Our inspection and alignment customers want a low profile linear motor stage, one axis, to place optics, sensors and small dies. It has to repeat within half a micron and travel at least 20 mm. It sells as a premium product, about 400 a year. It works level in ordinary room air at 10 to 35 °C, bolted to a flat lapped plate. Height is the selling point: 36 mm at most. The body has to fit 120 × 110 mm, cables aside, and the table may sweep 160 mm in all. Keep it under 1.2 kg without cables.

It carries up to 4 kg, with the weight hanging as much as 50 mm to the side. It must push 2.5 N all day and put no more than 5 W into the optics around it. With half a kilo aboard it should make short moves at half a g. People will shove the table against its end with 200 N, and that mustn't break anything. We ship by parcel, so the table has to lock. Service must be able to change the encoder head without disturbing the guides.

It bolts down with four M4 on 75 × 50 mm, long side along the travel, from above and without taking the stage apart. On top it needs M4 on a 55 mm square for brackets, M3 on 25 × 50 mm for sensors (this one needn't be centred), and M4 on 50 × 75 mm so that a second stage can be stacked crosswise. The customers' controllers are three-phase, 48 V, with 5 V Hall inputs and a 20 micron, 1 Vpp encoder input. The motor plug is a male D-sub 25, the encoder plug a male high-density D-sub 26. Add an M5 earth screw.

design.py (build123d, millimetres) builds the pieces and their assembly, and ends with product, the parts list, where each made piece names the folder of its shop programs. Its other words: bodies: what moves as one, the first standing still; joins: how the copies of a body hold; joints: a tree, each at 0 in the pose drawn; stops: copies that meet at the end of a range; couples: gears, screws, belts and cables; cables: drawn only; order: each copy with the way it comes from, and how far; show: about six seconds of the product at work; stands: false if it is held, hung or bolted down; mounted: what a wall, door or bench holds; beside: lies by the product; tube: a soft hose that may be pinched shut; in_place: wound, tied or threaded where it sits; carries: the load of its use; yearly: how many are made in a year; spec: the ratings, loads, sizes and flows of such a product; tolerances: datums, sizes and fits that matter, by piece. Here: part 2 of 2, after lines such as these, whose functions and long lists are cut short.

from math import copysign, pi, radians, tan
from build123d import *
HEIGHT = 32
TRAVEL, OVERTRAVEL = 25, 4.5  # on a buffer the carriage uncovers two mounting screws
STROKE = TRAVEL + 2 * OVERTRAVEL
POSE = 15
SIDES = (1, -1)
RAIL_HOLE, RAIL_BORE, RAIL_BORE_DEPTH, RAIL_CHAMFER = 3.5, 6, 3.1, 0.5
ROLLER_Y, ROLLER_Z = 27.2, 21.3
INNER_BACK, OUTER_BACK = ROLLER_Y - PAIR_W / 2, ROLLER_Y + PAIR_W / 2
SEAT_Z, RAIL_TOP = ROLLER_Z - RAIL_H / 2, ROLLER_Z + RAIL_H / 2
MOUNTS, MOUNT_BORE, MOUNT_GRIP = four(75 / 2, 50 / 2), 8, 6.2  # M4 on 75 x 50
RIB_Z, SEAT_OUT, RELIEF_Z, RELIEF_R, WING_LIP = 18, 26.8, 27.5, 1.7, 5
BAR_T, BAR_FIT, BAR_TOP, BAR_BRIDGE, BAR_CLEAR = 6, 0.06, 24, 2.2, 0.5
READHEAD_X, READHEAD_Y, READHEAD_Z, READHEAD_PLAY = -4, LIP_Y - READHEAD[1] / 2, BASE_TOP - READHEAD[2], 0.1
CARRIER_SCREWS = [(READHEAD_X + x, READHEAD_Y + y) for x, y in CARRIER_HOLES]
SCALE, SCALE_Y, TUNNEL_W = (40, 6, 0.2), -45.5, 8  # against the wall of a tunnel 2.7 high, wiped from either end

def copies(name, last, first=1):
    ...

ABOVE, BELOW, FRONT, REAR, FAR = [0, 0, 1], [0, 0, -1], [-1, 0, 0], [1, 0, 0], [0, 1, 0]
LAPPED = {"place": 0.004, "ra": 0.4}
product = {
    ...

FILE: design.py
    "show": [{"move": {"travel": -POSE - TRAVEL / 2}, "seconds": 1.5}, {"move": {"travel": -POSE}, "seconds": 1},
             {"move": {"travel": TRAVEL / 2 - POSE}, "seconds": 1}, {"move": {"travel": -POSE - TRAVEL / 2}, "seconds": 1},
             {"move": {"travel": 0}, "seconds": 1.5}],
    # bolted down by the user's four M4 x 12, two at each end of the stroke; M4 x 10 on the carriage of a second stage
    "stands": False, "mounted": ["Base-1"], "beside": ["Transport lock-1", *copies("Transport screw", 3)],
    "carries": [{"on": ["Carriage-1"], "newtons": 50}],
    "tolerances": {  # feet, pads, rail seats and shoulders are lapped flat to 0.005
        "Base": {"general": "ISO 2768-fH", "datums": [[MOUNTS[0][0] + 4, MOUNTS[0][1], 0], [0, -OUTER_BACK, ROLLER_Z]],
                 "features": [*[{"at": [0, s * (OUTER_BACK - RAIL_HOLE), SEAT_Z], **LAPPED} for s in SIDES],
                              {"at": [0, -OUTER_BACK, ROLLER_Z], **LAPPED},
                              {"at": [CARRIER_SCREWS[0][0], READHEAD_Y + 3, READHEAD_Z], "place": 0.05}]},
        "Carriage": {"general": "ISO 2768-fH", "datums": [[20, 30, HEIGHT], [15, -INNER_BACK, ROLLER_Z]],
                     "features": [*[{"at": [0, s * (INNER_BACK + RAIL_HOLE), RAIL_TOP], **LAPPED} for s in SIDES],
                                  *[{"at": [15, s * INNER_BACK, ROLLER_Z], **LAPPED} for s in SIDES],
                                  {"at": [0, SCALE_Y, RELIEF_Z], "place": 0.05}]},
        "Stop bar": {"general": "ISO 2768-mK", "datums": [[0, BAR_TOP - 1, (BAR_T - BAR_FIT) / 2]],
                     "features": [{"at": [0, BAR_TOP - 1, (BAR_FIT - BAR_T) / 2], "place": 0.03}]},
    },
    "spec": {
        "size": [None, None, HEIGHT], "grams": 1000, "volts": 48, "watts": 3, "range_c": [10, 35],
        "work": [{"drive": "travel", "by": "motor", "out": "travel", "travel": STROKE, "newtons": 3, "rated": 15.5}],  # 3 N and 3 W for good; 15.5 N takes 2.9 A and 60 W, in short moves
        "loads": [{"on": "Carriage-1", "newtons": 50, "way": BELOW, "at": [POSE, 0, HEIGHT]},
                  {"on": "Carriage-1", "newtons": 50, "way": BELOW, "at": [POSE, -65, HEIGHT]},  # the rated load, overhung
                  {"joint": "travel", "newtons": 250}],  # a hand against the stops
        "mates": [["Carriage-1", "holes 55"], ["Carriage-1", "M4"], ["Carriage-1", "M3"], ["Base-1", "holes 75x50"], ["Base-1", "M4"]],
    },
}
